Hi, we've got a new one to design: a six-axis industrial robot arm that we sell to machine builders, who put it beside their machine tools and packing cells to load and unload parts. They need 8 kg at the flange and 931 mm of reach to the wrist centre. The gripper and part can have their centre of mass 100 mm ahead of the flange. The first three axes should do at least 250°/s, the waist should turn at least 150° each way and the forearm should roll at least 180° each way. They expect ±0.02 mm repeatability. The forearm also has to go in through a machine door slot 140 mm wide.

It lives in coolant spray and halls up to 40 °C, so IP65. No wire or hose may hang outside, but the customer wants two 6 mm air lines and fifteen 24 V signals for the gripper out on the forearm. The tool face is ISO 9409-1-31.5-4-M5. The foot goes on pedestals with four M8 on a 190 mm square. The controller is a separate cabinet that somebody else is doing; it runs the arm's 200 V servo axes from a 2 kW supply. Please keep the arm to 41 kg, because two people lift it onto the pedestal.

We'll build 1,500 a year, and I want the arm to cost us no more than €7,000 without the controller. We're a machining and assembly shop with a light-metal foundry as a partner. Tooling has to pay for itself within two years of output, and our assemblers can't spend time shimming or hand-fitting joints.

---

## What the load asks of each joint

The links follow from the reach: 450 mm of upper arm, then a 470 mm forearm set off by 100 mm. Stretched out, that is 450 + √(470² + 100²) = 931 mm. The flange lies 85 mm further on and the load's centre another 100 mm.

The worst static case is the arm level. At the shoulder the payload gives 8 × 9.81 × 1.116 = 88 N m, and the links add about 90 (estimate). At the elbow it is 52 N m plus about 21. At the wrist it is 8 × 9.81 × 0.185 = 14.5 N m, plus at most 1.4 for the hand itself.

## Fork or side-hung arm, and where the motors go

| Choice | Alternative | Why it loses |
|---|---|---|
| Strain wave reducers | Planetary, 3 arcmin backlash | 0.87 mrad × 1,016 mm = 0.9 mm of play at the flange, against ±0.02 |
| Upper arm and elbow held in forks | Arm hung on one side | The harness would share one side with the belt and pass a shaft turning at 4,300 rpm |
| Motors beside the reducers, on belts | Motor in line at the shoulder | A 122 mm motor behind the reducer would reach 231 mm from the centreline; the cover now ends at 135 |
| Cast links | Milled from block | The shoulder's block, 248 × 229 × 349 mm, weighs about 53 kg |

In both these forks the belt runs in the far cheek. The harness runs in the near one, through a fixed trunnion with a 72 mm bore. The price is a second bearing and 270 mm over the shoulder covers.

## Six drives

Continuous torque is motor torque × belt ratio × reduction × 0.7, or the reducer's limit if that is lower. J4 and J5 also lose 0.08 N m at the input shaft.

| Axis | Motor | Belt teeth | Reducer | Static need, N m | Continuous / peak, N m | Motor rpm at top speed |
|---|---|---|---|---|---|---|
| J1 | 750 W | 32:44 | size 32, 80:1 | none | 185 / 395 | 5,280 at 288°/s |
| J2 | 750 W slim | 30:46 | size 32, 80:1 | 178 | 206 / 395 | 6,645 at 321°/s |
| J3 | 400 W | 32:40 | size 25, 80:1 | 73 | 89 / 178 | 6,075 at 360°/s |
| J4 | 150 W | 28:40 | size 20, 80:1 | 16 | 34 / 74 | 6,500 at 337°/s |
| J5 | 150 W short | 36:36 | size 17, 80:1 | 16 | 19 / 29 | 6,075 at 450°/s |
| J6 | 75 W | direct | size 14, 50:1 | none, load on its axis | 6.9 / 18 | 6,000 at 720°/s |

At J2 to J5 the reducer's rigid ring turns, which takes 81 input turns for one of the joint. The motors stop at 6,700 rpm, so J2 has little speed in hand. Each has a brake; J2's holds 3.2 × 46/30 × 80 = 393 N m before friction.

Two motors are set by room. Between the J1 seam at 214 mm and the upper arm's barrel, whose underside is at 300, a 3 mm gap and a 4 mm roof leave 79 mm. An 80 mm frame doesn't pass, so J2 gets a long 60 mm frame on an aluminium plate that leads heat into the casting. In the forearm, a J5 motor 98 mm long ends about 1.3 mm short of the cover. The standard 102 mm one would run into it, and a deeper cover would widen the forearm.

## Joints that need no shims

The reducer's crossed roller bearing alone locates each link along its axis. The second bearing at J2 to J5 has its outer ring shrunk in, while the journal slides into the inner ring; at J4 retaining compound then sets it. Length tolerances therefore don't load the pair against each other. Pilots centre the joints, diamond dowels clock them, and pins through reamed holes set the zeros of J1 to J5. A gauge does it at J6.

At J4 a drive tube, 37 mm outside and 26 inside, joins the reducer to the forearm. For an estimated 115 N m of bending, 115,000 / 3,760 mm³ = 31 MPa before the notch at its front flange, which has a 4 mm fillet. The driver's holes cut into that fillet, so its fatigue strength is still to be worked out.

Metal stops end J1, J2, J3 and J5; J4 and J6 rely on the controller's limits. At J1 a lug on the shoulder meets a rubber-faced steel blade. At the drive's peak it bears 395 / 0.0825 = 4.8 kN. The blade unbolts through the rear window, with the arm in place.

## Wires through turning joints

The harness lies in a loop in the base, rises through J1 in a guide tube, and crosses J2 and J3 through the trunnions. J4 is the hard one. The bundle is about 13 mm thick, so its centre can lie between 25 mm radius, on the drive tube, and 44 mm, in the housing.

A coil keeps turns × radius constant. With 2.3 turns at 31.5 mm it goes to 25.4 mm at +200° and 41.5 mm at -200°, so on paper it fits, with 0.4 mm to spare at the tube. The bundle's thickness is an estimate, so a finished harness must be measured; a thicker one needs a slimmer tube or bundle. One turn at that radius would need 71 mm at -200°. A soft guard keeps the coil out of the forearm's hollow end. The J6 leads coil round a drum at J5. No wire crosses J6.

## Keeping coolant out

Seven lip seals close the turning joints, with the J5 and J6 reducers' own seals. O-rings close the pilots that lead outside. Covers and plates squeeze 1.5 mm foam to 1 mm and then bear on metal, so screw torque doesn't set the squeeze.

## How the pieces are made

At 1,500 a year, gravity dies with sand cores give closed, hollow links, and 3,000 arms in two years share the tooling. Pressure die casting would need open shapes, since its pressure breaks sand cores. The cost aim also keeps the motors, belts and bearings bought.

| Pieces | Material | Process | What it asks of the shape |
|---|---|---|---|
| Base, shoulder, elbow, forearm, wrist, connector box | A356 | gravity die cast, milled, painted | 1° draft, mostly 4 mm walls, 2 mm stock on seats |
| Upper arm | A356 | sand cast, milled, painted | long and thin, hard to fill in a die |
| Shoulder covers | A380 | pressure die cast | stiff, as four screws sit near the middle |
| Arm, elbow, forearm covers | PC-ABS | moulded | 2.5 mm walls, metal sleeves under the screws |
| Trunnions, J5 housing, drive tube, spacer | 6061-T6 | turned, anodised | round steps |
| Wrist cap, outlet plate | 6061-T6 | milled | few set-ups |
| Tool flange | C45 | turned, nickel plated | sized for the plating |
| Motor plates | S235; 6061-T6 at J2 and J3 | laser cut, tapped | slots for belt tension |
| Rear plate; bottom plate; cable plates and angle | S235; DC01; S355 | laser cut, angle bent | flat blanks |
| Stop blocks, J1 stop | 42CrMo4 | milled | |
| Guide tube, drum; bush, coil guard | acetal; TPU | moulded | draft |
| Gaskets; pads, buffers | foam; NBR | die cut | |
| Junction board | FR4 | etched | |

## Building and servicing it

Bearings, seals and dowels go into each casting or turned part before its mate joins it. The arm is built upward: shoulder on base, upper arm, elbow, J4 reducer with tube, forearm, wrist, hand. Each pitch reducer enters from the far side, and its output is screwed through the near bore before the trunnion closes it. The harness follows, and the J4 coil is wound by turning the forearm. Covers close last. With the bottom plate and the connector box off, and the harness's rear end unplugged and untied, the J1 belt comes out over it.

## Check against the brief

- **Payload with its 100 mm overhang:** met statically by the drives; J2 uses 178 of 206 N m and J5 up to 16 of 19. The tilting load on the reducers' bearings is still to be checked.
- **Reach:** met, 931 mm.
- **Speed:** met by the gearing and the motors' top speed; the slowest of the first three is J1 at 288°/s, against 250. The torque left at full speed is to be tested.
- **Travel:** met, waist ±170° against 150° and roll ±200° against 180°.
- **Door slot:** met only with the roll near 0 or 180°: 121 mm over the forearm covers. Rolled diagonally, the forearm measures about 147 mm and doesn't pass, and at 90° the gripper's plug and hoses stick out of its outlet. The buyer must say whether the roll can be held near 0 or 180° inside the slot; if not, the forearm must get slimmer.
- **Tool face, pedestal holes, air and signal lines, no outside wiring:** met, with four M5 on a 31.5 mm circle, four 9 mm holes on a 190 mm square, and two 6 mm hoses and 15 wires led inside to M5 ports and a 15-pole socket on the forearm.
- **Mass:** missed. The links with their drives come to 10.9 + 14.6 + 9.9 + 5.3 + 3.3 + 1.7 = 45.7 kg (estimate), 4.7 over. Before release, lighter-built reducers at J1 to J3 and less metal in the base and shoulder castings must take that off; what each gives has to be worked out, and it may cost money and stiffness.
- **Repeatability and IP65:** to be tested. The PC-ABS covers also need a soak in coolant with their sleeves and screws fitted, since some coolants crack this plastic.
- **40 °C:** to be tested; J2's motor sits in a closed shoulder.
- **2 kW supply:** to be tested. The motor ratings add up to 2,275 W, so the controller must limit the sum.
- **No shimming:** met along the axes by the floating bearings, and in clocking by the dowels. Across the axes, the bores' offsets have yet to be summed against the journals' play, 0.04 mm at J2 to J4 and 0.02 at J5.
- **€7,000 and tooling payback:** not costed; both need quotes for the drives, castings and dies before release. Cored castings, bought drives and laser-cut plates serve them.

Weak spots I accept: the harness's loop winds and unwinds through 170° each way at J1, and turns of the J4 coil can rub on each other. Both need an endurance run, and the harness counts as a wear part. J4 has no metal stop, so only the controller keeps it from overwinding its coil. That can't stay so: J4 needs a travelling stop, or a safety-rated limit that the controller's maker has yet to confirm.

Another I don't accept: the stops are meant only for the drives' peak torque, and a runaway at full speed and load would damage them, and the arm could swing on into someone. Before release, those at J1, J2 and J3 must be resized to halt it from full speed with 8 kg on the flange, as ISO 10218-1 asks, and proven in a crash test, which may add weight. Neither these changes nor the mass cut are in the model yet: it still has the undersized stops, none at J4, and the heavier reducers and castings.

design.py (build123d, millimetres) builds the pieces and their assembly, and ends with product, the parts list, where each made piece names the folder of its shop programs. Its other words: bodies: what moves as one, the first standing still; joins: how the copies of a body hold; joints: a tree, each at 0 in the pose drawn; couples: gears, screws, belts and cables; order: each copy with the way it comes from, and how far; show: about six seconds of the product at work; stands: false if it is held, hung or bolted down; mounted: what a wall, door or bench holds; carries: the load of its use; yearly: how many are made in a year; spec: the ratings, loads, sizes and flows of such a product; drives: what moves each axis; tools: tool points with their payload; harnesses: wires and cables with their ends, holds and runs, cut to length. Part 1 of 4:

FILE: design.py
"""Six-axis industrial robot arm: 8 kg payload, 931 mm reach. Each link is built in its own frame, with X along the pitch axes."""

import math
from collections import defaultdict, namedtuple
from functools import cache

from build123d import *


# ---- Axes
J2_HEIGHT, UPPER_ARM, ELBOW_OFFSET, FOREARM, HAND = 390, 450, 100, 470, 85
POSE = {"J1": -10, "J2": -25.5, "J3": 149, "J4": 0, "J5": 12, "J6": 0}
RANGE = {"J1": (-170, 170), "J2": (-110, 110), "J3": (0, 165), "J4": (-200, 200), "J5": (-120, 120), "J6": (-360, 360)}
SPEED = {"J1": 288, "J2": 321, "J3": 360, "J4": 337, "J5": 450, "J6": 720}
OVERTRAVEL = 2  # from the end of the J2, J3 and J5 ranges to their metal stops
ZERO_J3 = 90  # the zero pins go in with J3 at this angle and the other axes at 0
PAYLOAD = 8

# ---- Castings, covers and fits
WALL, STOCK, DRAFT, PRINT = 4, 2, 1, 20  # PRINT: how far a core stands out of its opening
COVER_WALL, COVER_DRAFT = 2.5, 2
CHEEK_BOSS = 9  # for a cover's M4 screw; under twice the cheek's floor, so that it freezes with it
GASKET, GASKET_GAP, GASKET_WIDTH, GASKET_SEAT = 1.5, 1, 3.5, 4  # foam, squeezed by a third when its cover or plate bears on metal
GLAND = {1: (1.5, 0.75), 1.5: (2, 1.15)}  # width and depth of the room for an O-ring's cord, which is squeezed by a quarter
LEAD_IN, PLAY, PRESS = 0.5, 0.04, 0.02
PILOT_PLAY = 0.03  # an H7 bore on a reducer's h7 pilot
CORE_ROOM = 3  # between the J1 drive, which machined seats place, and walls that stay as the sand core left them
END_ROOM = 0.5  # the inner ring of a joint's second bearing slides on its journal: the reducer alone locates the link along its axis
SLEEVE_WALL, SLEEVE_WIDTH, SLEEVE_PRESS = 0.5, 8, 0.08  # hard steel tracks for the lips of the J1 and J4 seals
ZERO_PIN, ZERO_BOSS, ZERO_DEPTH, WRIST_PIN, WRIST_BOSS = 6, 16, 8, 4, 10  # a pin through two reamed holes sets an axis at its zero
TEMPER = "T6"  # the links are ordered from the foundry solution treated, quenched and aged
PITCH = {3: 0.5, 4: 0.7, 5: 0.8, 6: 1, 8: 1.25, 12: 1, 16: 1.5}
CLEARANCE = {3: 3.4, 4: 4.5, 5: 5.5, 6: 6.6, 8: 9}
DOWEL_D, DOWEL_SHANK, DOWEL_HEAD, DOWEL_LAND = 3, 5, 3, 0.8  # a diamond pin clocks what a pilot centres
DOWEL_PRESS, DOWEL_PLAY = 0.02, 0.02  # its shank is pressed into the made piece at the bench, and its head slides into the mate
KEY_ROOM = 0.2  # over the back of a parallel key
DRILL_POINT = 140

# ---- Base
FOOT, FOOT_CORNER, FOOT_TOP, FOOT_UNDER, FOOT_PAD = 230, 12, 14, 6, 66
FOOT_PITCH, FOOT_SEAT_D = 190, 18  # four M8 to the stand, on spot faces
FOOT_PIN, FOOT_PINS = 6, [(106, -78), (-106, 78)]  # two dowels locate the foot on the stand
RING_TOP, BARREL_R, SEAM = 34, 106, 214
BARREL_FOOT_R = 109.2
BOX_END, BOX_HALF, BOX_STEP, BOX_LEDGE, BOX_TOP, BOX_CORNER = 171, 64, 104, 1.5, 211, 14  # the J1 motor's box
BOX_CAP = 201  # a second ledge, under the box's top
BUMP_END, BUMP_HALF, BUMP_TOP = 184, 42, 50
REAR_FACE, REAR_HALF, REAR_WALL = 132, 60, 11
REAR_WINDOW = (80, 166)
REAR_MID, REAR_PLATE = 113, (112, 194, 4)
DECK_UNDER, DECK_SEAT, DECK = 76, 86, 10  # the deck carries the J1 reducer and motor
HUB_R, HUB_UNDER, HUB_BLEND = 64, 71, 6  # the thick ring round the reducer's seat
DECK_RIB, DECK_RIBS, RIB_UNDER = 5, (0, 45, 130, 230, 270, 315), (58, 46)  # thickness, angles, lower edge at the hub and at the wall
SOLE, SOLE_TOP, SOLE_R, SOLE_BORE_R, BOTTOM_PLATE = 4, 15.5, 109, 96, 1.5  # the rim that carries the bottom plate
BOARD_Y, BOARD_Z, BOARD = 110, 140, (72, 50, 1.6)
PASSAGE = 96  # height of the harness's way from the rear bay into the barrel
J1_LUG, J1_LUG_R, J1_LUG_Z, J1_LUG_ROOT = 14, 89, (175, 206), 3  # the lug on the shoulder's skirt: width, reach, bottom and top, fillet
J1_STOP_Y, J1_STOP_Z, J1_POCKET, J1_PAD = 108, 184, 3, (84, 32, 15)  # the stop lies in a pocket in the rear bay, on a pad in the barrel's wall
J1_STOP_FOOT, J1_STOP_HOLES, J1_STOP_WINDOW = (60, 20, 10), [(-20, 0), (20, 0)], (23, 25)  # its blade reaches in through the window
J1_BLADE, J1_BLADE_THICK, J1_BLADE_ROOT = 32, 7.5, 5  # length, thickness, fillet
J1_BUFFER, J1_OVERTRAVEL = (13, 19, 4), 0.5  # the lug meets a buffer this far past the range
J1_ZERO_R = 115
HOOD_HALF, HOOD_END, HOOD_BOTTOM, HOOD_KNEE, HOOD_TOP, HOOD_FLAT, HOOD_SCREW_Z = 45, 230, 35, 137, 192, 176, 95  # the connector box

# ---- Shoulder
FORK, BARREL_HALF = 81, 78  # half the gap between cheeks, half the barrel in it
CHEEK = (93, 0, 65, -107)  # teardrop: radius and place of its head, then of its lobe
CHEEK_SEAT, CHEEK_RIM, CHEEK_COVER = 90, 124, 135
BLOCK_X, BLOCK_HALF, BLOCK_Z = 114, 68, (237, 304)
BLOCK_WALL = 5  # the blocks are cored out from the cheeks
RIDGE_TOP, RIDGE_FLAT, RIDGE_EAVES, RIDGE_R = 297, 42, 243, 40
DISH_D, DISH_DEPTH = 74, 1.5
EYE_X, EYE_SEAT, EYE_BOSS, EYE_THREAD = 102, 97, (22, 19), 13  # for an M8 eye bolt to DIN 580 on each cheek: place, height over J2, the boss's width and depth
J2_ZERO_R, J2_ZERO_AT = 102, 120
SHOULDER_SCREWS = [(u, v, way) for u in (-16, 16) for v, way in ((81, 90), (-81, None))]  # place, and the way to the wall that carries the boss

# ---- Upper arm
ARM_BARREL_R, BEAM_HALF, BEAM_CORNER, BEAM_CROWN = 88.5, 68, 15, 4
BEAM_WALL, BEAM_RIB, BEAM_FOOT = 5, (-12, 145), -36  # below its foot the beam runs out on the barrel
BEAM_TIE_X, BEAM_TIE_Z = 22, 198  # a bar joins the two ribs, and the harness is tied to its tongue
BEAM = [(-70, -88, 68), (34, -65, 67), (106, -54, 75), (178, -40, 93), (250, -29, 95), (322, -27, 88)]  # height, front, rear; the rear clears the shoulder's roof with J2 on its stop
SCOOP, SCOOP_LEAN, SCOOP_EDGE = (0, -64), -11, 9  # the barrel is flat in front, between a disc at each end
ARM_CHEEK, ARM_CHEEK_LEAN = (75, 24, 51, -185), 9
ARM_SEAT, ARM_RIM, ARM_COVER = 88, 108, 121
ARM_SCREWS = [(10, 87, 90), (-10, 87, 90), (58, -35, 0), (-58, -35, 180), (46, -138, 0), (-46, -138, 180), (0, -225, 270)]
MARK_PAD = (10, 44, -44, -88)  # flat for the zero mark on the arm cover: size and place
J3_ZERO_R = 107
STOP_R, STOP_SLOT, STOP_DEPTH = 64, 16, 12  # groove in which a stop block's nose runs
STOP_PAD, STOP_PAD_LENGTH, STOP_SQUEEZE = 6, 10, 1.5  # a pad lies on a step at each end, and gives this much before the nose meets metal
STOP_BLOCK, STOP_NOSE_D, STOP_NOSE, STOP_SCREW, STOP_HOLES = (52, 19, 8), 15, 21.5, 6, [(-18, 0), (18, 0)]  # the same at J2 and J3

# ---- Elbow
ELBOW_R, TUBE_R, ELBOW_REAR, ELBOW_COVER, J4_SEAM = 76, 55, -78, 26, 248
TUBE = [(-80, 30), (-25, 30), (30, 42), (85, 74), (140, 90), (195, 95), (250, 98)]  # along the forearm, centre of the lower round
CREASE_Z, CREASE, CREASE_RUN = 85, 1.2, 60  # the housing rises from the tube in a crease, and runs out behind it
BULKHEAD, BULKHEAD_WALL, BULKHEAD_EDGE = -27, 8, 41  # seat of the J4 reducer; it ends short of the J3 screws' way
ELBOW_SCREWS = [(45, -32, 0), (-45, -32, 180), (29, -104, 310), (-29, -104, 230)]
J4_ZERO, J4_EAR = (-38, 48), 12  # an ear on each side of the seam: place from the axis, length
DRIVE_TUBE_D, DRIVE_TUBE_BORE, DRIVE_FLANGE_D, DRIVE_FLANGE, DRIVE_END_D, DRIVE_END = 37, 26, 68, 9, 56, 244
DRIVE_NOSE, DRIVE_SCREW, DRIVE_ROOT = 10, 5, 4  # the tube's front flange, to which the forearm is screwed, and the fillet behind it
DRIVER_HOLE = 7.5  # through that flange, in line with each of the reducer's screws
CABLE_WAY, CABLE_WAY_R = (25, 17, 8), 27.2  # the harness passes that flange and the forearm's rear wall beside the tube

# ---- Forearm and wrist
FORE = [(247, 28, 55), (275, 39, 54.5), (303, 44.3, 53.6), (331, 45.6, 52.5), (359, 45.9, 51.4), (387, 46, 50.2), (415, 46, 49.2), (443, 46, 48.4), (FOREARM, 46, 48)]  # along it, half depth at the sides and in the middle
WRIST_FORK, WRIST_HALF, FORE_SEAT, FORE_RIM, FORE_COVER, FORK_ROOT = 34, 33, 39, 45, 60.5, 397
FORE_CROWN_AT, FORE_CROWN_R = 430, 2600
FORK_STOCK = 1.5  # milled off the fork's inner faces
J5_STOP_R, J5_STOP_PIN, J5_STOP_SLOT, J5_STOP_DEPTH = 36.5, (5, 16), 6, 4.5  # a pin in the cheek runs in a groove of the wrist
J5_ZERO, J6_ZERO = (18, 48), (-16, 32.5)  # at J6 a gauge joins this hole in the cap to the flange's dowel hole
CHEEK_TIE = (22, -70)  # holds the J6 leads behind J5
FORE_WALL, FORE_WALL_HOLE, ACCESS_D = 256, 30, 56  # inner face of the rear wall, and its cored hole; hole for the driver in the fork
FORE_SCREWS = [(0, 35.5, None), *[(s * u, v, 90 - 90 * s) for s in (1, -1) for u, v in ((36, -62), (36, -127), (32, -180))]]
OUTLET_Z, OUTLET_FACE, OUTLET_PLATE, OUTLET_WINDOW = 330, 52, (44, 84, 8), (34, 58)
VALVE_PAD_Z, VALVE_PAD_FACE = 360, 54
WRIST_R, NOSE_HALF, NOSE, NOSE_CORNER = 45.5, 36, 54, 6
WRIST_ROOM, WRIST_THROAT, WRIST_O_RING, WRIST_HOLE = 24.5, 47, 46, 26  # half width inside, the trunnion's pilot, seal and cored hole under the J5 output
CAP_PLATE, CAP_FACE, CAP_SCREWS = 61, 69, (53, 58)
CAP_SPIGOT_D, J6_MOTOR_FACE, CAP_FLOOR = 57, 41, 47
FLANGE_D, FLANGE_PCD, FLANGE_BORE, FLANGE_PIN, FLANGE_SKIRT = 40, 31.5, 20, 5, 1.5  # ISO 9409-1-31.5-4-M5
FLANGE_FIXING, FLANGE_DOWEL_AT = (75, 105, 165, 195, 255, 285), 22.5
SPIGOT_UNDER, BORE_OVER, REAMED_OVER = 0.03, 0.02, 0.015  # the flange before plating: its nickel adds 0.01 across, and leaves the spigot in h8 and the holes in H7

# ---- Bought drive parts
Ring = namedtuple("Ring", "bore od width")
BEARING, WRIST_BEARING = Ring(80, 100, 10), Ring(40, 50, 6)  # 6816 and 6708
J1_SEAL, J2_SEAL, J3_SEAL, TRUNNION_SEAL, J5_SEAL = Ring(190, 204, 7), Ring(115, 130, 7), Ring(90, 105, 7), Ring(85, 100, 7), Ring(40, 50, 4)
BEARING_DEPTH = TRUNNION_SEAL.width + 2 + BEARING.width
# An outer ring is set into its housing warmed to 130 C, still grips at 75 C, and lies between a shoulder and a spiral retaining ring.
# The fit closes the raceway by 0.036 (0.026 at J5), which the C4 clearance of at least 0.046 (0.028) takes up.
Retainer = namedtuple("Retainer", "shrink groove_d groove thick wall")
RETAINERS = {BEARING: Retainer(0.06, 102.4, 1.3, 1.2, 5), WRIST_BEARING: Retainer(0.035, 51.4, 0.9, 0.8, 3)}
J5_COLLAR = (56, 2.5)  # on the J5 bearing's housing, round the retaining ring

# A reducer's flange stands on z = 0 and its output looks up. mean and peak: the torques that it bears; rpm: its top input speed.
# An input shaft without a bore is solid, and ends in a keyed stub of the 40 frame's size.
Reducer = namedtuple("Reducer", "kind ratio mean peak rpm od flange pcd count screw body depth out_z out_d out_pcd out_count out_screw step bore in_d in_pcd in_screw proud grams")
REDUCER_32 = Reducer("high-torque hollow unit 32", 80, 217, 395, 4800, 147, 11, 132, 12, 5, 115, 5, 52.5, 97, 71, 12, 5, 4, 36, 54, 45, 4, 3, (3400, 560, 400))
REDUCER_25 = Reducer("high-torque hollow unit 25", 80, 113, 178, 5600, 115, 9, 102, 12, 4, 90, 3, 45.5, 76, 57, 12, 4, 4, 29, 42, 35.5, 3, 3, (1570, 280, 200))
REDUCER_20 = Reducer("input shaft unit 20", 80, 47, 74, 6500, 95, 8, 84, 12, 3, 74, 2, 42.5, 62, 46, 8, 4, 4, 0, 10, 0, 3, 3, (1030, 185, 120))
REDUCER_17 = Reducer("flat input shaft unit 17", 80, 19, 29, 7300, 80, 6, 73, 12, 3, 62, 0, 16.5, 52, 40, 8, 3, 5.5, 0, 10, 0, 3, 2, (235, 140, 50))
REDUCER_14 = Reducer("unit 14", 50, 6.9, 18, 8500, 66, 5, 58, 8, 3, 50, 21, 8, 37.5, 30, 6, 3, 3, 8, 36, 0, 0, 0, (300, 80, 40))
STUB, STUB_JOURNAL = 6, 4  # a solid input shaft's keyed end, and the other one, which runs in the output
WAVE_HUB = {REDUCER_20: (42, 9), REDUCER_17: (36, 5)}  # the wave generator on a solid shaft

# A motor's flange face lies on z = 0 and its shaft looks up. holds: its brake's torque; socket: how far from the axis and behind the flange its sockets open.
Frame = namedtuple("Frame", "size pilot pcd screw count flange shaft key end_screw washer cap_d cap plate slots")
FRAME_80 = Frame(80, 70, 90, 5, 4, 8, 19, 6, 6, (24, 2), 50, 26, 6, [(u, v) for u in (-24, 16) for v in (-48.5, 48.5)])
FRAME_60 = Frame(60, 50, 70, 4, 4, 7, 14, 5, 5, (18, 1.5), 50, 24, 6, [(u, v) for u in (-20, 2) for v in (-38, 38)])  # its plate is aluminium, to lead the heat into the casting
FRAME_40 = Frame(40, 30, 46, 3, 2, 5, 8, 3, 3, (11, 1), 37, 18, 3, [(-18, -28), (-18, 28)])
Motor = namedtuple("Motor", "watts rated peak holds amps frame length brake shaft socket grams build", defaults=("",))
MOTOR_750 = Motor(750, 2.4, 8.4, 3.2, 4.7, FRAME_80, 122, 32, 25, (30, 109), (1500, 650, 600, 150))
# Only a 60 frame passes under the upper arm. Its stack of 115 gives 2.65 N m in open air, and is rated a tenth lower for the closed shoulder.
MOTOR_750_SLIM = Motor(750, 2.4, 8.4, 3.2, 4.7, FRAME_60, 178, 32, 25, (29, 166), (1590, 635, 400, 80), " slim")
MOTOR_400 = Motor(400, 1.27, 4.5, 1.9, 2.6, FRAME_60, 118, 32, 21, (29, 106), (850, 300, 370, 80))
MOTOR_150 = Motor(150, 0.48, 1.7, 0.48, 1.4, FRAME_40, 102, 28, 13, (23.5, 90), (380, 130, 170, 40))
MOTOR_150_SHORT = Motor(150, 0.48, 1.7, 0.32, 1.4, FRAME_40, 98, 24, 10, (23.5, 86), (380, 130, 150, 40), " short")  # with the smaller brake it fits between the forearm's covers
MOTOR_75 = Motor(75, 0.24, 0.8, 0.32, 1.0, FRAME_40, 76, 24, 20, (23.5, 41), (230, 80, 150, 40))
MOTOR_RPM, MOTOR_TOP_RPM = 3000, 6700
EFFICIENCY, BELT_TRAVEL, PLATE_SCREW, PLATE_WASHER, INPUT_THREAD = 0.7, 2, 4, Ring(4.3, 9, 0.8), 6
DRAG = {"J4": 0.08, "J5": 0.08}  # N m allowed for the bearings and lip seal of a solid input shaft, on top of the losses in the efficiency
SOCKETS = {"power": (-3, 7.4, 10.4), "encoder": (5, 4.7, 8)}  # on a motor: place across, width, length

Tooth = namedtuple("Tooth", "pitch back land depth root tip")
HTD_5M, HTD_3M = Tooth(5, 1.1, 0.57, 2, 3.2, 1.6), Tooth(3, 0.8, 0.38, 1.15, 1.9, 0.9)
PULLEY_FLANGE, PULLEY_SPARE, J1_SPACER = 1, 1.5, 15
PULLEY_WEB = {3: 8, 4: 11}  # under the heads of a reducer pulley's screws

# ---- Trunnions, guide tubes and cable plates
Trunnion = namedtuple("Trunnion", "pilot bore flange_d flange pcd count screw reach")
TRUNNION = Trunnion(TRUNNION_SEAL.bore, 72, 108, 5, 98, 6, 4, ARM_SEAT - BARREL_HALF + BEARING_DEPTH)
WRIST_TRUNNION, WRIST_TRUNNION_SEAT = Trunnion(WRIST_THROAT, 28, 61, 3, 55, 4, 3, 3), 28.5  # turns with the wrist, sunk in its side
J5_HOUSING = Trunnion(REDUCER_17.body, 47, 82, FORE_RIM - FORE_SEAT, 73, 4, 3, FORE_SEAT - WRIST_FORK)  # in the forearm's cheek, with the lip seal ahead of the bearing
CABLE_EDGE = 2  # chamfer where the harness enters a trunnion
J1_GUIDE, J1_GUIDE_FLANGE, GUIDE_LIP, GUIDE_ROOT = Ring(30, 34, 94), (80, 3), 1.5, 1.2
BUSH_WALL, BUSH_FLANGE, BUSH_LENGTH, BUSH_SQUEEZE = 1.2, 1.5, 26, 0.4  # the soft bush that lines the harness's way into the forearm
J4_COIL_TURNS, J4_COIL_R, J4_COIL_PITCH = 2.3, 31.5, 55  # the harness round the drive tube, with J4 in the middle of its range
J4_COIL_Z, J4_COIL_AT, J4_RUN = 80, -40, 690  # place and angle of the coil's start, and the harness's length from tie to tie
GUARD, GUARD_CORNER, GUARD_EDGE = Ring(37.6, 73, 2), 3, 1  # the soft disc ahead of that coil; it passes the J4 reducer's bore in the elbow
GUARD_RIB, GUARD_RIB_R, GUARD_LIFT, GUARD_RIBS = 1.5, 26.5, 5.5, [(-5, 40), (140, 185), (220, 320)]  # it stands on curved ribs behind the tube's nose
GUARD_PEG, GUARD_PEG_BORE = 8, 4.5  # two hollow pegs hold it there
TIE_HOLES = [(0, 13), (0, -13)]
TIE_PLATE, TIE_TONGUE, TIE_AT = 3, 12, 20  # thickness, width of the tongue, place of the tie on it
Angle = namedtuple("Angle", "sheet width holes screw bend radius angle tie")  # a bent one: start, radius and angle of its bend, place of the tie beyond it
ELBOW_ANGLE = Angle(TIE_PLATE, TIE_TONGUE, [(6, 0), (-6, 0)], 4, 25, 6, 90, 51)
DRUM, DRUM_FLANGE, DRUM_FOOT, DRUM_PCD, DRUM_FLOOR = Ring(22, 26, 10), (58, 3.4), (43, 2), 34, 1.6  # the J6 leads coil round it at J5
DRUM_GAP, DRUM_TIE_AT, DRUM_SCREWS_AT = (220, 320), 190, (30, 150)  # they come out through the gap, and are tied to the wall beside it
TIE_SPACER, MOUNT_BRIDGE, RING_TERMINAL, LOCK_WASHER = 20, 8, 0.8, 0.5
ENCODER_POLES, USER_LINES = 17, 15

ADD, CUT, COMMON = Mode.ADD, Mode.SUBTRACT, Mode.INTERSECT
CENTRE = [(0, 0)]


# ---- Planes, patterns and sketches
def side(x, y=0, z=0, turn=0):
    """A plane that looks out of a link's side, with its Y along the link."""
    way = math.copysign(1, x)
    return Plane(Plane((x, y, z), (0, way, 0), (way, 0, 0)).location * Rot(0, 0, turn))


def level(z, way=1, x=0, y=0, turn=0):
    return Plane(Plane((x, y, z), (way, 0, 0), (0, 0, way)).location * Rot(0, 0, turn))


def back(y, way=1, x=0, z=0):
    return Plane((x, y, z), (-way, 0, 0), (0, way, 0))


def on(plane, u=0, v=0, w=0, turn=0):
    return Plane(plane.location * Pos(u, v, w) * Rot(0, 0, turn))


def flipped(plane, w=0):
    return Plane(plane.location * Pos(0, 0, w) * Rot(180, 0, 0))


def polar(radius, *angles):
    return [(radius * math.cos(math.radians(a)), radius * math.sin(math.radians(a))) for a in angles]


def bolt_circle(d, count, start=0):
    return polar(d / 2, *(start + 360 * k / count for k in range(count)))


def corners(width, height):
    return [(u * width / 2, v * height / 2) for u, v in ((-1, -1), (1, -1), (1, 1), (-1, 1))]


def spots(screws):
    return [screw[:2] for screw in screws]


def panel(width, height, radius=0, at=CENTRE):
    with BuildSketch() as outline:
        with Locations(*at):
            RectangleRounded(width, height, radius) if radius else Rectangle(width, height)
    return outline.sketch


def discs(d, at=CENTRE):
    with BuildSketch() as outline:
        with Locations(*at):
            Circle(d / 2)
    return outline.sketch


def pierced(outline, *openings):
    with BuildSketch() as blank:
        add(outline)
        for opening in openings:
            add(opening, mode=CUT)
    return blank.sketch


def figure(*points):
    """A polygon; a third number on a corner is its radius."""
    if sum(a[0] * b[1] - b[0] * a[1] for a, b in zip(points, points[1:] + points[:1])) < 0:
        points = points[::-1]
    with BuildSketch() as outline:
        Polygon(*spots(points), align=None)
        for u, v, *radius in points:
            if radius:
                fillet(outline.vertices().sort_by_distance((u, v, 0))[0], radius[0])
    return outline.sketch


def mirrored(*half):
    """A polygon from its right half."""
    return figure(*half, *((-u, *rest) for u, *rest in half[::-1]))


def teardrop(shape, inset=0):
    head, head_at, lobe, lobe_at = shape
    lean = math.asin((head - lobe) / (head_at - lobe_at))
    (u1, v1), (u2, v2) = [((r - inset) * math.cos(lean), at - (r - inset) * math.sin(lean)) for r, at in ((head, head_at), (lobe, lobe_at))]
    with BuildSketch() as outline:
        with BuildLine():
            ThreePointArc((u1, v1), (0, head_at + head - inset), (-u1, v1))
            Line((-u1, v1), (-u2, v2))
            ThreePointArc((-u2, v2), (0, lobe_at - lobe + inset), (u2, v2))
            Line((u2, v2), (u1, v1))
        make_face()
    return outline.sketch


def crowned(flat, edge, crown, corner=0):
    """A section with two flat sides and two arched ones."""
    with BuildSketch() as section:
        with BuildLine():
            ThreePointArc((flat, edge), (0, crown), (-flat, edge))
            Line((-flat, edge), (-flat, -edge))
            ThreePointArc((-flat, -edge), (0, -crown), (flat, -edge))
            Line((flat, -edge), (flat, edge))
        make_face()
        if corner:
            fillet(section.vertices(), corner)
    return section.sketch


def lugs(screws, d):
    """Screw bosses, each drawn out toward the wall that carries it."""
    with BuildSketch() as outline:
        for u, v, way in screws:
            if way is None:
                with Locations((u, v)):
                    Circle(d / 2)
            else:
                with Locations(Pos(u, v) * Rot(0, 0, way) * Pos(d / 2, 0)):
                    SlotCenterToCenter(d, d)
    return outline.sketch


# ---- Features, for use inside BuildPart
def prisms(sketch, plane, start, end, taper=0):
    foot, way = plane.offset(start), plane.z_dir * math.copysign(1, end - start)
    solids = [Solid.extrude(face.moved(foot.location), way * abs(end - start)) for face in sketch.faces()]
    if taper:
        return [s.draft([f for f in s.faces() if abs(f.normal_at().dot(way)) < 0.5], Plane(foot.origin, z_dir=way), taper) for s in solids]
    return solids


def revolved(profile, plane=Plane.XY):
    return Solid.revolve(figure(*profile).face().moved(Plane.XZ.location), 360, Axis.Z).moved(plane.location)


def pad(sketch, plane, start, end, mode=ADD, taper=0):
    """The sketch extruded from start to end over the plane, narrowing by the taper."""
    add(prisms(sketch, plane, start, end, taper), mode=mode)


def spin(profile, plane=Plane.XY, mode=ADD):
    """A profile of (radius, height) revolved about the plane's axis."""
    add(revolved(profile, plane), mode=mode)


# ---- Machined features: the tool comes from above each one's plane
Facing = namedtuple("Facing", "plane width height")
Track = namedtuple("Track", "plane points width above", defaults=(STOCK + 1,))  # straight cuts of an end mill that leave a seat
Slot = namedtuple("Slot", "plane points width depth")  # a closed path of an end mill, cut in levels
Flank = namedtuple("Flank", "plane start end height rough d", defaults=(20,))  # a wall that stands on the plane, with its stock and the end mill on the left
Bore = namedtuple("Bore", "plane d depth rough seat above", defaults=(False, STOCK + 1))  # rough: the hole that is there already
Spigot = namedtuple("Spigot", "plane d height rough")  # stands on the plane
Groove = namedtuple("Groove", "plane radius start end width depth")
Gland = namedtuple("Gland", "plane d width depth")  # a face groove outside d
Recess = namedtuple("Recess", "plane d width bore")  # a retaining ring's groove in a bore; it stands on the plane
Contour = namedtuple("Contour", "plane width height radius depth")  # a rounded rectangle, cut from outside
Holes = namedtuple("Holes", "plane points d depth kind", defaults=("drill",))  # drill, tap, ream or flat


def drilled(holes):
    """Diameter and full depth of the drill that goes ahead of a tap or reamer."""
    if holes.kind == "tap":
        return round(holes.d - PITCH[holes.d] + 0.01, 1), holes.depth + 2 * PITCH[holes.d]
    return (round(holes.d - 0.2, 1), holes.depth + 1) if holes.kind == "ream" else (holes.d, holes.depth)


def swept(cut):
    """The solids that a machined feature takes away."""
    if isinstance(cut, Facing):
        return prisms(panel(cut.width, cut.height), cut.plane, 0, 3 * STOCK)
    if isinstance(cut, Track):
        with BuildSketch() as slots:
            for a, b in zip(cut.points, cut.points[1:]):
                SlotCenterPoint((Vector(a) + Vector(b)) / 2, b, cut.width)
        return prisms(slots.sketch, cut.plane, 0, cut.above)
    if isinstance(cut, Slot):
        return swept(Track(cut.plane.offset(-cut.depth), cut.points + cut.points[:1], cut.width, cut.depth + 1))
    if isinstance(cut, Flank):
        left = Vector(0, 0, cut.d / 2).cross((Vector(cut.end) - Vector(cut.start)).normalized())
        return swept(Track(cut.plane, [left + cut.start, left + cut.end], cut.d, cut.height))
    if isinstance(cut, Bore):
        r = cut.d / 2
        mouth = [(r, -LEAD_IN), (r + 2 * LEAD_IN, LEAD_IN), (r, LEAD_IN)] if cut.seat else []
        return [revolved([(0, -cut.depth), (r, -cut.depth), *mouth, (r, cut.above), (0, cut.above)], cut.plane)]
    if isinstance(cut, Spigot):
        r, out = cut.d / 2, cut.rough / 2 + 1
        return [revolved([(r, 0), (out, 0), (out, cut.height + LEAD_IN), (r - 2 * LEAD_IN, cut.height + LEAD_IN), (r, cut.height - LEAD_IN)], cut.plane)]
    if isinstance(cut, Groove):
        with BuildSketch() as slot:
            SlotArc(Edge.make_three_point_arc(*polar(cut.radius, cut.start, (cut.start + cut.end) / 2, cut.end)), cut.width)
        return prisms(slot.sketch, cut.plane, -cut.depth, 1)
    if isinstance(cut, Gland):
        return prisms(pierced(discs(cut.d + 2 * cut.width), discs(cut.d)), cut.plane, -cut.depth, 1)
    if isinstance(cut, Recess):
        return prisms(discs(cut.d), cut.plane, 0, cut.width)
    if isinstance(cut, Contour):
        return prisms(pierced(panel(cut.width + PRINT, cut.height + PRINT), panel(cut.width, cut.height, cut.radius)), cut.plane, -cut.depth, 1)
    d, depth = drilled(cut)
    point = 0 if cut.kind == "flat" else d / 2 / math.tan(math.radians(DRILL_POINT / 2))
    pilot = [(d / 2, -depth), (d / 2, -cut.depth)] if d < cut.d else []
    tool = revolved([(0, -depth - point), *pilot, (cut.d / 2, -cut.depth), (cut.d / 2, 1), (0, 1)])
    return [tool.moved(cut.plane.location * Pos(*at)) for at in cut.points]


def machine(cuts):
    """Faces and seats first, then the holes."""
    for holes in (False, True):
        if tools := [solid for cut in cuts if isinstance(cut, Holes) == holes for solid in swept(cut)]:
            add(tools, mode=CUT)


def casting(skin, core, cuts):
    with BuildPart() as piece:
        add(skin)
        add(core, mode=CUT)
        machine(cuts)
    return piece.part


# ---- Seats of seals and bearings
def cord(d):
    """The O-ring on a pilot of this size is thin where screws stand close by."""
    return 1 if d in (WRIST_TRUNNION.pilot, REDUCER_14.body, STOP_NOSE_D) else 1.5


def sealed_bore(seat, d, depth, rough, play=0):
    """A pilot's bore, with a recess at its mouth in which the flange squeezes an O-ring."""
    width, sunk = GLAND[cord(d)]
    return [Bore(seat, d + 2 * width, sunk, rough), Bore(seat.offset(-sunk), d + play, depth - sunk, rough, True)]


def bearing_bore(ring):
    return ring.od - RETAINERS[ring].shrink


def ring_groove(face, ring):
    """For the retaining ring that lies on this face of a bearing."""
    return Recess(face, RETAINERS[ring].groove_d, RETAINERS[ring].groove, ring.od)


def bearing_cuts(mouth, rough):
    return [Bore(mouth, bearing_bore(BEARING), BEARING_DEPTH, rough, True), ring_groove(mouth.offset(BEARING.width - BEARING_DEPTH), BEARING)]


def sleeve_seat(seal):
    return seal.bore - 2 * SLEEVE_WALL + SLEEVE_PRESS


def rebate(face, window):
    """The step round a window that takes the gasket; the plate and its screws lie outside it."""
    return Track(face.offset(-GASKET_GAP), corners(*window) + corners(*window)[:1], 2 * GASKET_SEAT)


# ---- Belt stages
# seat: the reducer's seat on its link, looking toward the belt, with X toward the motor
Stage = namedtuple("Stage", "seat reducer motor tooth width driven driving belt clock lift spacer", defaults=(0, 0))
ARM_CHEEKS = {s: side(s * ARM_SEAT, 0, UPPER_ARM, s * ARM_CHEEK_LEAN) for s in (1, -1)}
J1 = Stage(level(DECK_UNDER, -1), REDUCER_32, MOTOR_750, HTD_5M, 15, 44, 32, 85, 90, spacer=J1_SPACER)
J2 = Stage(side(-CHEEK_SEAT, 0, J2_HEIGHT, -90), REDUCER_32, MOTOR_750_SLIM, HTD_5M, 15, 46, 30, 90, 270, lift=9)
J3 = Stage(on(ARM_CHEEKS[-1], turn=-90), REDUCER_25, MOTOR_400, HTD_5M, 9, 40, 32, 110, 0)
J4 = Stage(level(BULKHEAD, -1, 0, ELBOW_OFFSET, -87), REDUCER_20, MOTOR_150, HTD_3M, 6, 40, 28, 82, 0, lift=5)
J5 = Stage(side(-FORE_SEAT, 0, FOREARM, -90), REDUCER_17, MOTOR_150_SHORT, HTD_3M, 6, 36, 36, 104, 0, lift=3.5)
STAGES = {"J1": J1, "J2": J2, "J3": J3, "J4": J4, "J5": J5}


def pitch_radius(stage, teeth):
    return teeth * stage.tooth.pitch / (2 * math.pi)


def centres(stage):
    free = stage.tooth.pitch * (stage.belt - (stage.driven + stage.driving) / 2)
    return (free + math.sqrt(free**2 - 8 * pitch_radius(stage, stage.driven - stage.driving) ** 2)) / 4


def pulley_height(stage):
    """From the seat to where the pulleys' teeth begin."""
    r = stage.reducer
    return r.proud + (stage.spacer - (DECK_SEAT - DECK_UNDER) if stage.spacer else r.flange + r.depth)


def motor_seat(stage):
    return on(stage.seat, centres(stage), 0, stage.lift)


def motor_window(stage):
    if stage is J1:
        return panel(FRAME_80.size + 2 * (CORE_ROOM + BELT_TRAVEL), FRAME_80.size + 2 * CORE_ROOM, 7)
    size, ahead = stage.motor.frame.size + 3, max(stage.motor.socket[0] - stage.motor.frame.size / 2, BELT_TRAVEL / 2)
    return panel(size + BELT_TRAVEL + ahead, size, 7, [((ahead - BELT_TRAVEL) / 2, 0)])


def motor_rails(stage):
    """Two raised rails beside the window, on which the motor plate slides."""
    (u0, v), (u1, _) = stage.motor.frame.slots[0], stage.motor.frame.slots[-1]
    return panel(u1 - u0 + 14, 14, 6, [((u0 + u1) / 2, s * (abs(v) - 1.5)) for s in (1, -1)])


def motor_cuts(stage, depth):
    slots = stage.motor.frame.slots
    rails = [Track(motor_seat(stage), [(slots[0][0] - 1, v), (slots[-1][0] + 1, v)], 16) for v in (slots[0][1] + 2, slots[-1][1] - 2)]
    return [*rails, Holes(motor_seat(stage), slots, PLATE_SCREW, depth, "tap")]


def flange_holes(r):
    return bolt_circle(r.pcd, r.count, 180 / r.count)


def output_holes(r):
    return polar(r.out_pcd / 2, *FLANGE_FIXING) if r is REDUCER_14 else bolt_circle(r.out_pcd, r.out_count, 180 / r.out_count)


def dowel_hole(r):
    return polar(r.out_pcd / 2, FLANGE_DOWEL_AT if r is REDUCER_14 else 0)


def reducer_cuts(stage, wall):
    """A reducer's seat in the link that carries its motor."""
    r = stage.reducer
    depth, rough = wall + 0.5, r.body - 2 * STOCK
    return [
        Bore(stage.seat, r.od + 1.5, 0, rough),
        *([Bore(stage.seat, r.body + PILOT_PLAY, depth, rough, True)] if stage is J4 else sealed_bore(stage.seat, r.body, depth, rough, PILOT_PLAY)),  # the J4 reducer lies wholly inside the elbow
        Holes(stage.seat, flange_holes(r), r.screw, wall + 2, "tap"),
    ]


def output_cuts(face, r, pilot, wall, hole):
    """The seat of a reducer's output: pilot, holes for screws and dowel, and the face for the screw heads behind it."""
    return [
        Bore(face.offset(pilot), r.out_d + PILOT_PLAY, pilot, hole, True),
        Holes(face, output_holes(r), CLEARANCE[r.out_screw], wall + STOCK + 1),
        Holes(face, dowel_hole(r), DOWEL_D, wall + 1, "ream"),
        Bore(flipped(face, -wall), r.out_pcd + 2 * r.out_screw + 0.5, 0, hole),
    ]


def trunnion_holes(t):
    return bolt_circle(t.pcd, t.count, 45 if t.count == 4 else 0)


def trunnion_cuts(seat, t, wall, spot):
    return [
        Bore(seat, spot, 0, t.pilot - 2 * STOCK),
        *sealed_bore(seat, t.pilot, wall + 0.5, t.pilot - 2 * STOCK),
        Holes(seat, trunnion_holes(t), t.screw, wall + 2, "tap"),
    ]


def stop_seat(cheek, angle):
    return on(cheek, *polar(STOP_R, angle)[0], turn=angle + 90)


def stop_cuts(seat):
    """The nose of a stop block passes through the cheek, which takes the blow in a reamed hole."""
    wall, (width, sunk) = ARM_SEAT - FORK, GLAND[cord(STOP_NOSE_D)]
    return [Holes(seat, CENTRE, STOP_NOSE_D + 2 * width, sunk, "flat"), Holes(seat, CENTRE, STOP_NOSE_D, wall + 1.5, "ream"), Holes(seat, STOP_HOLES, STOP_SCREW, wall + 2.5, "tap")]


def stop_groove(joint, face, radius, pin_at, pin_d, width, depth):
    """The groove in a link's side whose ends meet a pin just past the joint's range."""
    spare = OVERTRAVEL - math.degrees((width - pin_d) / 2 / radius)
    return Groove(face, radius, pin_at - RANGE[joint][1] - spare, pin_at - RANGE[joint][0] + spare, width, depth)


PAD_ANGLE = 2 * math.degrees(math.asin(STOP_PAD_LENGTH / 2 / STOP_R))  # from a pad to the nose that touches it


def padded_groove(joint, nose_at):
    """The step for the pads at its ends, then the groove itself."""
    groove = stop_groove(joint, side(BARREL_HALF), STOP_R, nose_at, STOP_NOSE_D, STOP_SLOT, STOP_DEPTH)
    longer = PAD_ANGLE + math.degrees(((STOP_SLOT - STOP_NOSE_D) / 2 - STOP_SQUEEZE) / STOP_R)
    return [groove._replace(start=groove.start - longer, end=groove.end + longer, depth=STOP_PAD), groove]


def output_face(stage):
    """Where a pitch joint's reducer meets the link that it turns, in that link's frame."""
    return side(stage.seat.origin.X - stage.reducer.flange + stage.reducer.out_z, turn=-90)


# ---- Barrels of J2 and J3: a cup for the reducer on one side, bearing and stop groove on the other
CUP_WALL, CUP_PILOT = 9, 2.5


def barrel_skin(radius):
    end, crown = BARREL_HALF + STOCK, BARREL_HALF * math.tan(math.radians(1.1 * DRAFT))
    return revolved([(0, -end), (radius, -end, 4), (radius + crown, 0), (radius, end, 4), (0, end)], Plane.YZ)


def barrel_hubs(stage, seal):
    """Takes the cup and the bearing hub out of a core, and adds the cores of their bores."""
    r, floor, end = stage.reducer, output_face(stage).origin.X, BARREL_HALF + STOCK
    cup, hub, ring = r.body / 2 + 2, BARREL_HALF - BEARING_DEPTH - 3, BARREL_HALF - STOP_DEPTH - WALL
    heads, lip, rim = r.out_pcd / 2 + r.out_screw, seal.width + WALL - BARREL_HALF, STOP_R + STOP_SLOT / 2 + WALL + 2
    spin([(0, -end), (seal.od / 2 + WALL, -end), (seal.od / 2 + WALL, lip), (cup + WALL, lip + WALL), (cup + WALL, floor + 5), (heads + 1, floor + 6), (heads - 1, floor + CUP_WALL + STOCK), (0, floor + CUP_WALL + STOCK)], Plane.YZ, CUT)
    spin([(0, end), (rim, end), (rim, ring, 6), (BEARING.od / 2 + 8, ring), (BEARING.od / 2 + WALL, hub), (0, hub)], Plane.YZ, CUT)
    bore = BEARING.od / 2 - 3
    spin([(0, -end - PRINT), (cup, -end - PRINT), (cup, floor - CUP_PILOT), (r.in_d / 2, floor - CUP_PILOT), (r.in_d / 2, 0), (bore, 0), (bore, end + PRINT), (0, end + PRINT)], Plane.YZ)


def barrel_cuts(stage, seal, radius, grooves):
    r = stage.reducer
    return [
        *[Bore(side(s * BARREL_HALF), 2 * radius + 4, 0, r.body if s < 0 else BEARING.bore) for s in (1, -1)],
        Bore(side(-BARREL_HALF), seal.od, seal.width, r.body + 4, True),
        *output_cuts(output_face(stage), r, CUP_PILOT, CUP_WALL, r.in_d),
        *bearing_cuts(side(BARREL_HALF), BEARING.od - 6),
        *grooves,
    ]


# ---- Base
REAR = back(REAR_FACE, z=REAR_MID)
BOARD_SEAT = back(BOARD_Y, z=BOARD_Z)
BOARD_HOLES = corners(BOARD[0] - 8, BOARD[1] - 8)
BASE_TIE = on(back(BOARD_Y, z=DECK_SEAT - 4), turn=-90)
EARTH_STUD = (0, -28)  # beside the base's cable plate
BASE_BOSSES = [*TIE_HOLES, EARTH_STUD]
LEAD_MOUNT = level(DECK_UNDER + 1 + DECK, 1, -50, 77, 33)  # holds the J1 motor's leads off the turning skirt
EARTH_SEAT = back(-BOX_HALF + 1.5, -1, -153, 22)
J1_STOP = back(J1_STOP_Y, z=J1_STOP_Z)
REAR_SCREWS = [(u, v) for u in (-50, 50) for v in (-88, 0, 88)]
BOTTOM_SCREWS = [*polar(SOLE_R - 5, 41, 85, 132, 180, 228, 275, 319), (174, -25), (174, 25)]
BOX_ROOM, BOX_ROOM_HALF = 164, 58.5
SPACER_HOLE = J1.reducer.in_d + 7  # bored, for the pulley's spacer turns in it


def sole_outline(inset=0):
    """The seat of the bottom plate, seen from below."""
    with BuildSketch() as outline:
        Circle(SOLE_R - inset)
        add(panel(BOX_END - 2 * inset - 1, 2 * (BOX_HALF - inset) - 1, BOX_CORNER, [(BOX_END / 2, 0)]))
        add(panel(BUMP_END - 2 * inset - 8, 2 * (BUMP_HALF - inset) - 8, 6, [(BUMP_END / 2, 0)]))
    return outline.sketch


def sole_opening(wider=0):
    with BuildSketch() as outline:
        Circle(SOLE_BORE_R + wider)
        add(panel(BOX_ROOM + 2 * wider, 2 * (BOX_ROOM_HALF + wider), BOX_CORNER - WALL + wider, [(BOX_ROOM / 2, 0)]))
    return outline.sketch


def drafted_box(outline, bottom, top, edge):
    with BuildPart() as box:
        pad(outline, Plane.XY, bottom, top, taper=DRAFT)
        fillet(box.faces().sort_by(Axis.Z)[-1].edges(), edge)
    return box.part


@cache
def base_skin():
    with BuildPart() as skin:
        add(drafted_box(panel(FOOT + 1, FOOT + 1, FOOT_CORNER), FOOT_UNDER, FOOT_TOP, 1.5))
        spin([(0, FOOT_UNDER), (FOOT / 2 - 1.5, FOOT_UNDER), (FOOT / 2 - 2, RING_TOP, 2), (BARREL_FOOT_R, RING_TOP + 2), (BARREL_R, SEAM + STOCK), (0, SEAM + STOCK)], level(0, turn=90))
        for ledges, (bottom, top, edge) in enumerate(((FOOT_UNDER, BOX_STEP, 1), (BOX_STEP, BOX_CAP, 1), (BOX_CAP, BOX_TOP, 6))):
            inset = (bottom - FOOT_UNDER) * math.tan(math.radians(DRAFT)) + ledges * BOX_LEDGE
            add(drafted_box(panel(BOX_END, 2 * (BOX_HALF - inset), BOX_CORNER, [(inset - BOX_END / 2, 0)]), max(bottom - WALL, FOOT_UNDER), top, edge))
        add(drafted_box(panel(BUMP_END, 2 * BUMP_HALF, FOOT_CORNER, [(-BUMP_END / 2, 0)]), FOOT_UNDER, BUMP_TOP, 4))
        add(drafted_box(panel(2 * REAR_HALF, REAR_FACE, 4, [(0, REAR_FACE / 2 + 5)]), FOOT_UNDER, BOX_TOP, 2))
    return skin.part


@cache
def base_soles():
    """The corner pads and the sealing rim under the foot."""
    with BuildPart() as soles:
        pad(panel(FOOT_PAD, FOOT_PAD, FOOT_CORNER, corners(FOOT - FOOT_PAD, FOOT - FOOT_PAD)), level(0, -1), -FOOT_UNDER, STOCK, taper=2 * DRAFT)
        for relief in (discs(2 * SOLE_R + 14), panel(FOOT, 2 * BOX_HALF + 14, at=[(FOOT / 2, 0)])):
            pad(relief, level(0, -1), -FOOT_UNDER, STOCK, CUT, -2 * DRAFT)
        pad(sole_outline(), level(0, -1), -FOOT_UNDER, STOCK - SOLE)
    return soles.part

@cache
def base_core():
    deck_top, lip = DECK_UNDER + 1 + DECK, SEAM - J1_SEAL.width - 3
    with BuildPart() as core:
        spin([(0, SOLE_TOP), (BARREL_FOOT_R - WALL, SOLE_TOP, 3), (BARREL_FOOT_R - WALL, RING_TOP), (BARREL_R - WALL, lip - 3), (J1_SEAL.od / 2 - 3, lip), (J1_SEAL.od / 2 - 3, SEAM + PRINT), (0, SEAM + PRINT)], level(0, turn=90))
        pad(sole_opening(), level(0, -1), WALL - BOX_STEP, PRINT)
        add(drafted_box(panel(BOX_ROOM, 2 * BOX_ROOM_HALF - 4, BOX_CORNER - WALL, [(0.2 - BOX_ROOM / 2, 0)]), BOX_STEP - 2 * WALL, lip - 2, 2))
        pad(panel(BOX_ROOM - BARREL_R - 4, 2 * BOX_ROOM_HALF - 12, 8, [(-(BOX_ROOM + BARREL_R) / 2 + 2, 0)]), Plane.XY, lip - WALL, BOX_TOP - WALL)
        pad(panel(BUMP_END, 2 * (BUMP_HALF - WALL) - 1, 4, [(WALL + 0.5 - BUMP_END / 2, 0)]), Plane.XY, SOLE_TOP, BUMP_TOP - WALL)
        with BuildSketch() as bay:  # behind the barrel's wall, which carries the board
            add(panel(2 * REAR_HALF - 15, 44, 3, [(0, REAR_FACE - REAR_WALL - 22)]))
            Circle(BARREL_R + 1.5, mode=CUT)
        pad(bay.sketch, Plane.XY, SOLE_TOP, BOX_TOP - WALL)
        pad(panel(*REAR_WINDOW, 6), REAR, -REAR_WALL - 1, PRINT)
        pad(panel(REAR_WINDOW[0] - 4, PASSAGE, 6), back(0, z=SOLE_TOP + PASSAGE / 2), SOLE_BORE_R - 10, REAR_FACE - REAR_WALL - 1)
        with BuildSketch() as deck:
            Circle(BARREL_R + 1.5)
            add(panel(BUMP_END, 2 * BOX_HALF, at=[(-BUMP_END / 2, 0)]))
        pad(deck.sketch, Plane.XY, DECK_UNDER + 1, deck_top, CUT)
        spin([
            (0, DECK_UNDER - STOCK), (42, DECK_UNDER - STOCK, HUB_BLEND), (47, HUB_UNDER, HUB_BLEND), (HUB_R, HUB_UNDER, HUB_BLEND), (HUB_R + 9, DECK_UNDER + 1, HUB_BLEND), (HUB_R + 16, DECK_UNDER + 1),
            (HUB_R + 16, deck_top), (HUB_R, DECK_SEAT + CUP_PILOT), (0, DECK_SEAT + CUP_PILOT),
        ], level(0, turn=90), CUT)
        for angle in DECK_RIBS:
            pad(figure((48, DECK_UNDER + 2), (BARREL_FOOT_R, DECK_UNDER + 2), (BARREL_FOOT_R, RIB_UNDER[1]), (HUB_R + 6, RIB_UNDER[0], 20), (48, HUB_UNDER + 1)), Plane.XZ.rotated((0, 0, angle)), -DECK_RIB / 2, DECK_RIB / 2, CUT)
        pad(motor_rails(J1), motor_seat(J1), -2, STOCK, CUT)
        pad(motor_window(J1), motor_seat(J1), -PRINT, STOCK + 1)
        pad(discs(SPACER_HOLE - 2 * STOCK), J1.seat, -PRINT, STOCK + 1)
        pad(discs(9, BOARD_HOLES), BOARD_SEAT, -11, STOCK, CUT)
        pad(discs(11, BASE_BOSSES), BASE_TIE, -14, STOCK, CUT)
        pad(pierced(panel(*J1_PAD[:2], 5), panel(*J1_STOP_WINDOW, 3)), J1_STOP, -J1_PAD[2], J1_POCKET, CUT)
        pad(panel(*J1_STOP_WINDOW, 3), J1_STOP, -J1_PAD[2], J1_POCKET)
        pad(panel(ZERO_BOSS - WALL, 2 * ZERO_BOSS - 10, at=[(0, J1_ZERO_R)]), level(BOX_TOP), -ZERO_DEPTH - WALL - 1, 0, CUT)  # under the zero pin's hole
        pad(discs(9), EARTH_SEAT, -10, 0, CUT)
    return core.part


def round_box(*half):
    """A cutter's way round the motor's box, from one side of it."""
    return [*((u, -v) for u, v in half), *half[::-1]]


BASE_CUTS = [
    Facing(level(0, -1), FOOT + 4, FOOT + 4),
    Bore(level(SOLE, -1), 2 * SOLE_R + 4, 0, 2 * SOLE_BORE_R),
    Track(level(SOLE, -1), round_box((88, BOX_HALF - 6), (BOX_END - 5, BOX_HALF - 6), (BUMP_END - 12, BUMP_HALF - 6)), 20),
    Track(level(SOLE, -1), round_box((BOX_ROOM - 2, BOX_HALF - 12)), 20),
    Bore(level(SOLE, -1), 2 * (SOLE_BORE_R + GASKET_SEAT), GASKET_GAP, 2 * SOLE_BORE_R),
    Track(level(SOLE + GASKET_GAP, -1), round_box(*[(u, BOX_ROOM_HALF + GASKET_SEAT - 10) for u in (64, BOX_ROOM + GASKET_SEAT - 10)]), 20),
    Holes(level(SOLE, -1), BOTTOM_SCREWS, 4, 8, "tap"),
    *motor_cuts(J1, DECK + 3),
    Holes(flipped(LEAD_MOUNT, -DECK), CENTRE, 4, DECK + 2, "tap"),
    Bore(level(SEAM), 2 * BARREL_R + 4, 0, J1_SEAL.od - 6),
    Bore(level(SEAM), J1_SEAL.od, J1_SEAL.width, J1_SEAL.od - 6, True),
    *output_cuts(flipped(J1.seat, DECK_UNDER - DECK_SEAT), J1.reducer, CUP_PILOT, DECK_SEAT - DECK_UNDER, SPACER_HOLE - 2 * STOCK),
    Bore(level(DECK_SEAT), SPACER_HOLE, DECK_SEAT - DECK_UNDER + 0.5, SPACER_HOLE - 2 * STOCK),
    Track(J1_STOP, J1_STOP_HOLES, J1_STOP_FOOT[1], J1_POCKET + 0.5),  # the pocket's ends take the blow
    Holes(J1_STOP, J1_STOP_HOLES, 8, J1_PAD[2] + 2.5, "tap"),
    Holes(level(BOX_TOP), [(0, J1_ZERO_R)], ZERO_PIN, ZERO_DEPTH, "ream"),
    Holes(level(0, -1), corners(FOOT_PITCH, FOOT_PITCH), CLEARANCE[8], FOOT_TOP + 1),
    Holes(level(FOOT_TOP), corners(FOOT_PITCH, FOOT_PITCH), FOOT_SEAT_D, 1, "flat"),
    Holes(level(0, -1), FOOT_PINS, FOOT_PIN, 8, "ream"),
    Facing(REAR, 2 * REAR_HALF + 4, 2 * REAR_MID),
    rebate(REAR, REAR_WINDOW),
    Holes(REAR, REAR_SCREWS, 4, 7.5, "tap"),
    Holes(BOARD_SEAT.offset(STOCK), BOARD_HOLES, 10, STOCK, "flat"),
    Holes(BOARD_SEAT, BOARD_HOLES, 3, 6, "tap"),
    Holes(BASE_TIE.offset(STOCK), BASE_BOSSES, 12, STOCK, "flat"),
    Holes(BASE_TIE, BASE_BOSSES, 4, 8, "tap"),
    Holes(EARTH_SEAT.offset(1.5), CENTRE, 10, 1.5, "flat"),
    Holes(EARTH_SEAT, CENTRE, 4, 6.6, "tap"),
]


def make_base():
    return casting([base_skin(), base_soles()], base_core(), BASE_CUTS)


# ---- Shoulder
SKIRT = level(DECK_SEAT + J1.reducer.out_z, -1)  # on the J1 reducer's flange
J1_TRACK = level(SEAM + 1, -1)
SKIRT_WALL = 6
SHOULDER_CHEEKS = {s: side(s * FORK, 0, J2_HEIGHT) for s in (1, -1)}
J2_TRUNNION = side(ARM_SEAT, 0, J2_HEIGHT)
J2_STOP_AT = 0  # behind the axis, so that its groove keeps clear of the barrel's flat front
SHOULDER_TIE = side(97, 0, 292, 90)
J2_ZERO = [(*polar(J2_ZERO_R, J2_ZERO_AT)[0], J2_ZERO_AT + 180)]
EYES = level(J2_HEIGHT + EYE_SEAT), [(-EYE_X, 0), (EYE_X, 0)]


def ridge(inset=0):
    """The roof over the J2 motor, seen along its axis."""
    fall = (RIDGE_TOP - RIDGE_EAVES) / (BARREL_R - RIDGE_FLAT)
    return mirrored((BARREL_R + 10, 0), (BARREL_R + 10, RIDGE_EAVES - 10 * fall - 1.3 * inset), (RIDGE_FLAT - 0.36 * inset, RIDGE_TOP - inset, RIDGE_R - inset))


def j1_lug():
    """It meets the J1 stop, and is blended into the skirt."""
    skirt, half = J1.reducer.od / 2, J1_LUG / 2
    foot = lambda u: (u, 0.1 - math.sqrt(skirt**2 - u**2))
    with BuildPart() as lug:
        for s in (1, -1):
            pad(panel(J1_LUG_R - skirt + WALL, J1_LUG_Z[1] - J1_LUG_Z[0], 2), side(s, (WALL - J1_LUG_R - skirt) / 2, sum(J1_LUG_Z) / 2), -1, J1_LUG, taper=2 * DRAFT)
        pad(mirrored((half, -J1_LUG_R - 1), (*foot(half), J1_LUG_ROOT), foot(half + J1_LUG_ROOT), (half + J1_LUG_ROOT, 0)), Plane.XY, 0, SEAM, COMMON)
    return lug.part


@cache
def shoulder_skin():
    foot, skirt, spigot = SKIRT.origin.Z - STOCK, J1.reducer.od / 2, J1_SEAL.bore / 2 + STOCK
    with BuildPart() as skin:
        spin([(0, foot - 1), (skirt - 20, foot - 1), (skirt, foot), (skirt, SEAM - 12, 4), (spigot, SEAM - 8), (spigot, SEAM - 1.5), (BARREL_R, SEAM - 1), (BARREL_R, RIDGE_TOP + 1), (0, RIDGE_TOP + 1)])
        pad(ridge(), Plane.YZ, -CHEEK_RIM, CHEEK_RIM, COMMON)
        for s, cheek in SHOULDER_CHEEKS.items():
            pad(teardrop(CHEEK, -0.8), cheek, 0, CHEEK_RIM + STOCK - FORK, taper=DRAFT)
            pad(panel(2 * BLOCK_HALF, BLOCK_Z[1] - BLOCK_Z[0], 3), side(s * FORK, 0, sum(BLOCK_Z) / 2), 0, BLOCK_X - FORK, taper=DRAFT)
            pad(panel(ZERO_BOSS + WALL, 10, 2), side(s, J1_ZERO_R - WALL / 2, SEAM + 7), -1, ZERO_BOSS / 2 - 1, taper=2 * DRAFT)  # ear for the J1 zero pin
            pad(panel(EYE_BOSS[0], 10, 1.5, [(0, EYE_SEAT - 3)]), cheek, 0, EYE_X + EYE_BOSS[0] / 2 - FORK, taper=DRAFT)
        add(j1_lug())
        pad(discs(14), side(-FORK, -58, RIDGE_TOP - 14), -10, 1)  # cast boss in the fork
        pad(lugs(J2_ZERO, ZERO_BOSS), SHOULDER_CHEEKS[-1], 0, 2 * ZERO_PIN, taper=2 * DRAFT)
    return skin.part


def cheek_core(plane, shape, depth, screws):
    """The hollow of a cheek over its inner face, round the bosses of its cover's screws."""
    with BuildPart() as core:
        pad(teardrop(shape, WALL), plane, WALL + 1, depth + PRINT)
        pad(lugs(screws, CHEEK_BOSS), plane, 0, depth + STOCK, CUT)
    return core.part


@cache
def shoulder_core():
    foot, skirt, r = SKIRT.origin.Z, J1.reducer.od / 2 - SKIRT_WALL, J2.reducer
    with BuildPart() as core:
        bore = J1.reducer.body / 2 - STOCK
        spin([(0, foot - PRINT), (bore, foot - PRINT), (bore, foot + 10), (bore + 5, foot + 16), (skirt, foot + 19), (skirt, SEAM - 7, 7), (J1_SEAL.bore / 2 - 5, SEAM - 3), (J1_SEAL.bore / 2 - 3, SEAM + 5), (BARREL_R - WALL, SEAM + 6), (BARREL_R - WALL, RIDGE_TOP), (0, RIDGE_TOP)])
        pad(ridge(WALL), Plane.YZ, -FORK, FORK, COMMON)
        pad(panel(5 * J1_LUG, 3 * J1_LUG), back(-skirt, z=J1_LUG_Z[0] + J1_LUG / 2), 0, WALL / 2, CUT)  # backs the stop's lug
        for cheek in SHOULDER_CHEEKS.values():
            add(cheek_core(cheek, CHEEK, CHEEK_RIM - FORK, SHOULDER_SCREWS))
            pad(panel(2 * (BLOCK_HALF - BLOCK_WALL), BLOCK_Z[1] - BLOCK_Z[0] - 2 * BLOCK_WALL, 3, [(0, sum(BLOCK_Z) / 2 - J2_HEIGHT)]), cheek, WALL + 1, BLOCK_X - BLOCK_WALL - FORK)
            pad(panel(EYE_BOSS[0] + 8, EYE_BOSS[1], 3, [(0, EYE_SEAT - EYE_BOSS[1] / 2)]), cheek, 0, EYE_X + 8 - FORK, CUT)  # round the eye bolt's thread
        pad(discs(r.od), J2.seat, -6, STOCK, CUT)
        pad(discs(2 * STOP_R + 23), J2_TRUNNION, -6, STOCK, CUT)
        pad(motor_rails(J2), motor_seat(J2), -J2.lift - 6, STOCK, CUT)
        pad(discs(r.body - 2 * STOCK), J2.seat, FORK - CHEEK_SEAT - 1, PRINT)
        pad(discs(TRUNNION.pilot - 2 * STOCK), J2_TRUNNION, FORK - ARM_SEAT - 1, PRINT)
        pad(motor_window(J2), motor_seat(J2), -J2.lift - 10, STOCK + 1)
        pad(mirrored((24, 228, 14), (54, 256, 14), (54, 278, 10)), side(FORK), -2, 8)  # cable window, wider than the motor behind it
        pad(discs(11, TIE_HOLES), SHOULDER_TIE, -14, STOCK, CUT)
    return core.part


def rim_cuts(plane, shape, screws):
    head, head_at, lobe, lobe_at = shape
    top, bottom = head_at + head + 2, lobe_at - lobe - 1
    return [Facing(on(plane, 0, (top + bottom) / 2), 2 * head + 4, top - bottom), Holes(plane, spots(screws), 4, 9, "tap")]


def tie_cuts(plane, holes=TIE_HOLES, width=16, depth=9):
    return [Track(plane, holes, width), Holes(plane, holes, 4, depth, "tap")]


SHOULDER_RIMS = [cheek.offset(CHEEK_RIM - FORK) for cheek in SHOULDER_CHEEKS.values()]
SHOULDER_CUTS = [
    *[cut for rim in SHOULDER_RIMS for cut in rim_cuts(rim, CHEEK, SHOULDER_SCREWS)],
    *trunnion_cuts(J2_TRUNNION, TRUNNION, ARM_SEAT - FORK, 2 * STOP_R + 25),
    *stop_cuts(stop_seat(J2_TRUNNION, J2_STOP_AT)),
    *tie_cuts(SHOULDER_TIE),
    *reducer_cuts(J2, CHEEK_SEAT - FORK),
    *motor_cuts(J2, 11),
    Facing(SKIRT, J1.reducer.od + 4, J1.reducer.od + 4),
    Bore(SKIRT, J1.reducer.body + PILOT_PLAY, J1.reducer.depth + 1, J1.reducer.body - 2 * STOCK, True),
    Holes(SKIRT, flange_holes(J1.reducer), J1.reducer.screw, 10.5, "tap"),
    Spigot(J1_TRACK, sleeve_seat(J1_SEAL), J1_SEAL.width + 2.5, 2 * BARREL_R),
    Holes(J1_TRACK, [(0, J1_ZERO_R)], ZERO_PIN, 2 * ZERO_PIN, "ream"),
    Holes(SHOULDER_CHEEKS[-1].offset(2 * ZERO_PIN), spots(J2_ZERO), ZERO_PIN, 2 * ZERO_PIN + 1, "ream"),
    *[Track(EYES[0], [(x, -EYE_BOSS[0]), (x, EYE_BOSS[0])], 20) for x, _ in EYES[1]],
    Holes(*EYES, 8, EYE_THREAD, "tap"),
]


def make_shoulder():
    return casting(shoulder_skin(), shoulder_core(), SHOULDER_CUTS)


# ---- Upper arm
J3_STOP_AT = 90
J3_STOP = stop_seat(ARM_CHEEKS[1], J3_STOP_AT)
ARM_TIE = on(ARM_CHEEKS[1], 0, -132, 6, -90)
GATE_FLAT = back(96.6, z=221)  # where the gate is milled off
J2_GROOVES = padded_groove("J2", J2_STOP_AT)
J3_ZERO = [(0, J3_ZERO_R, 270)]
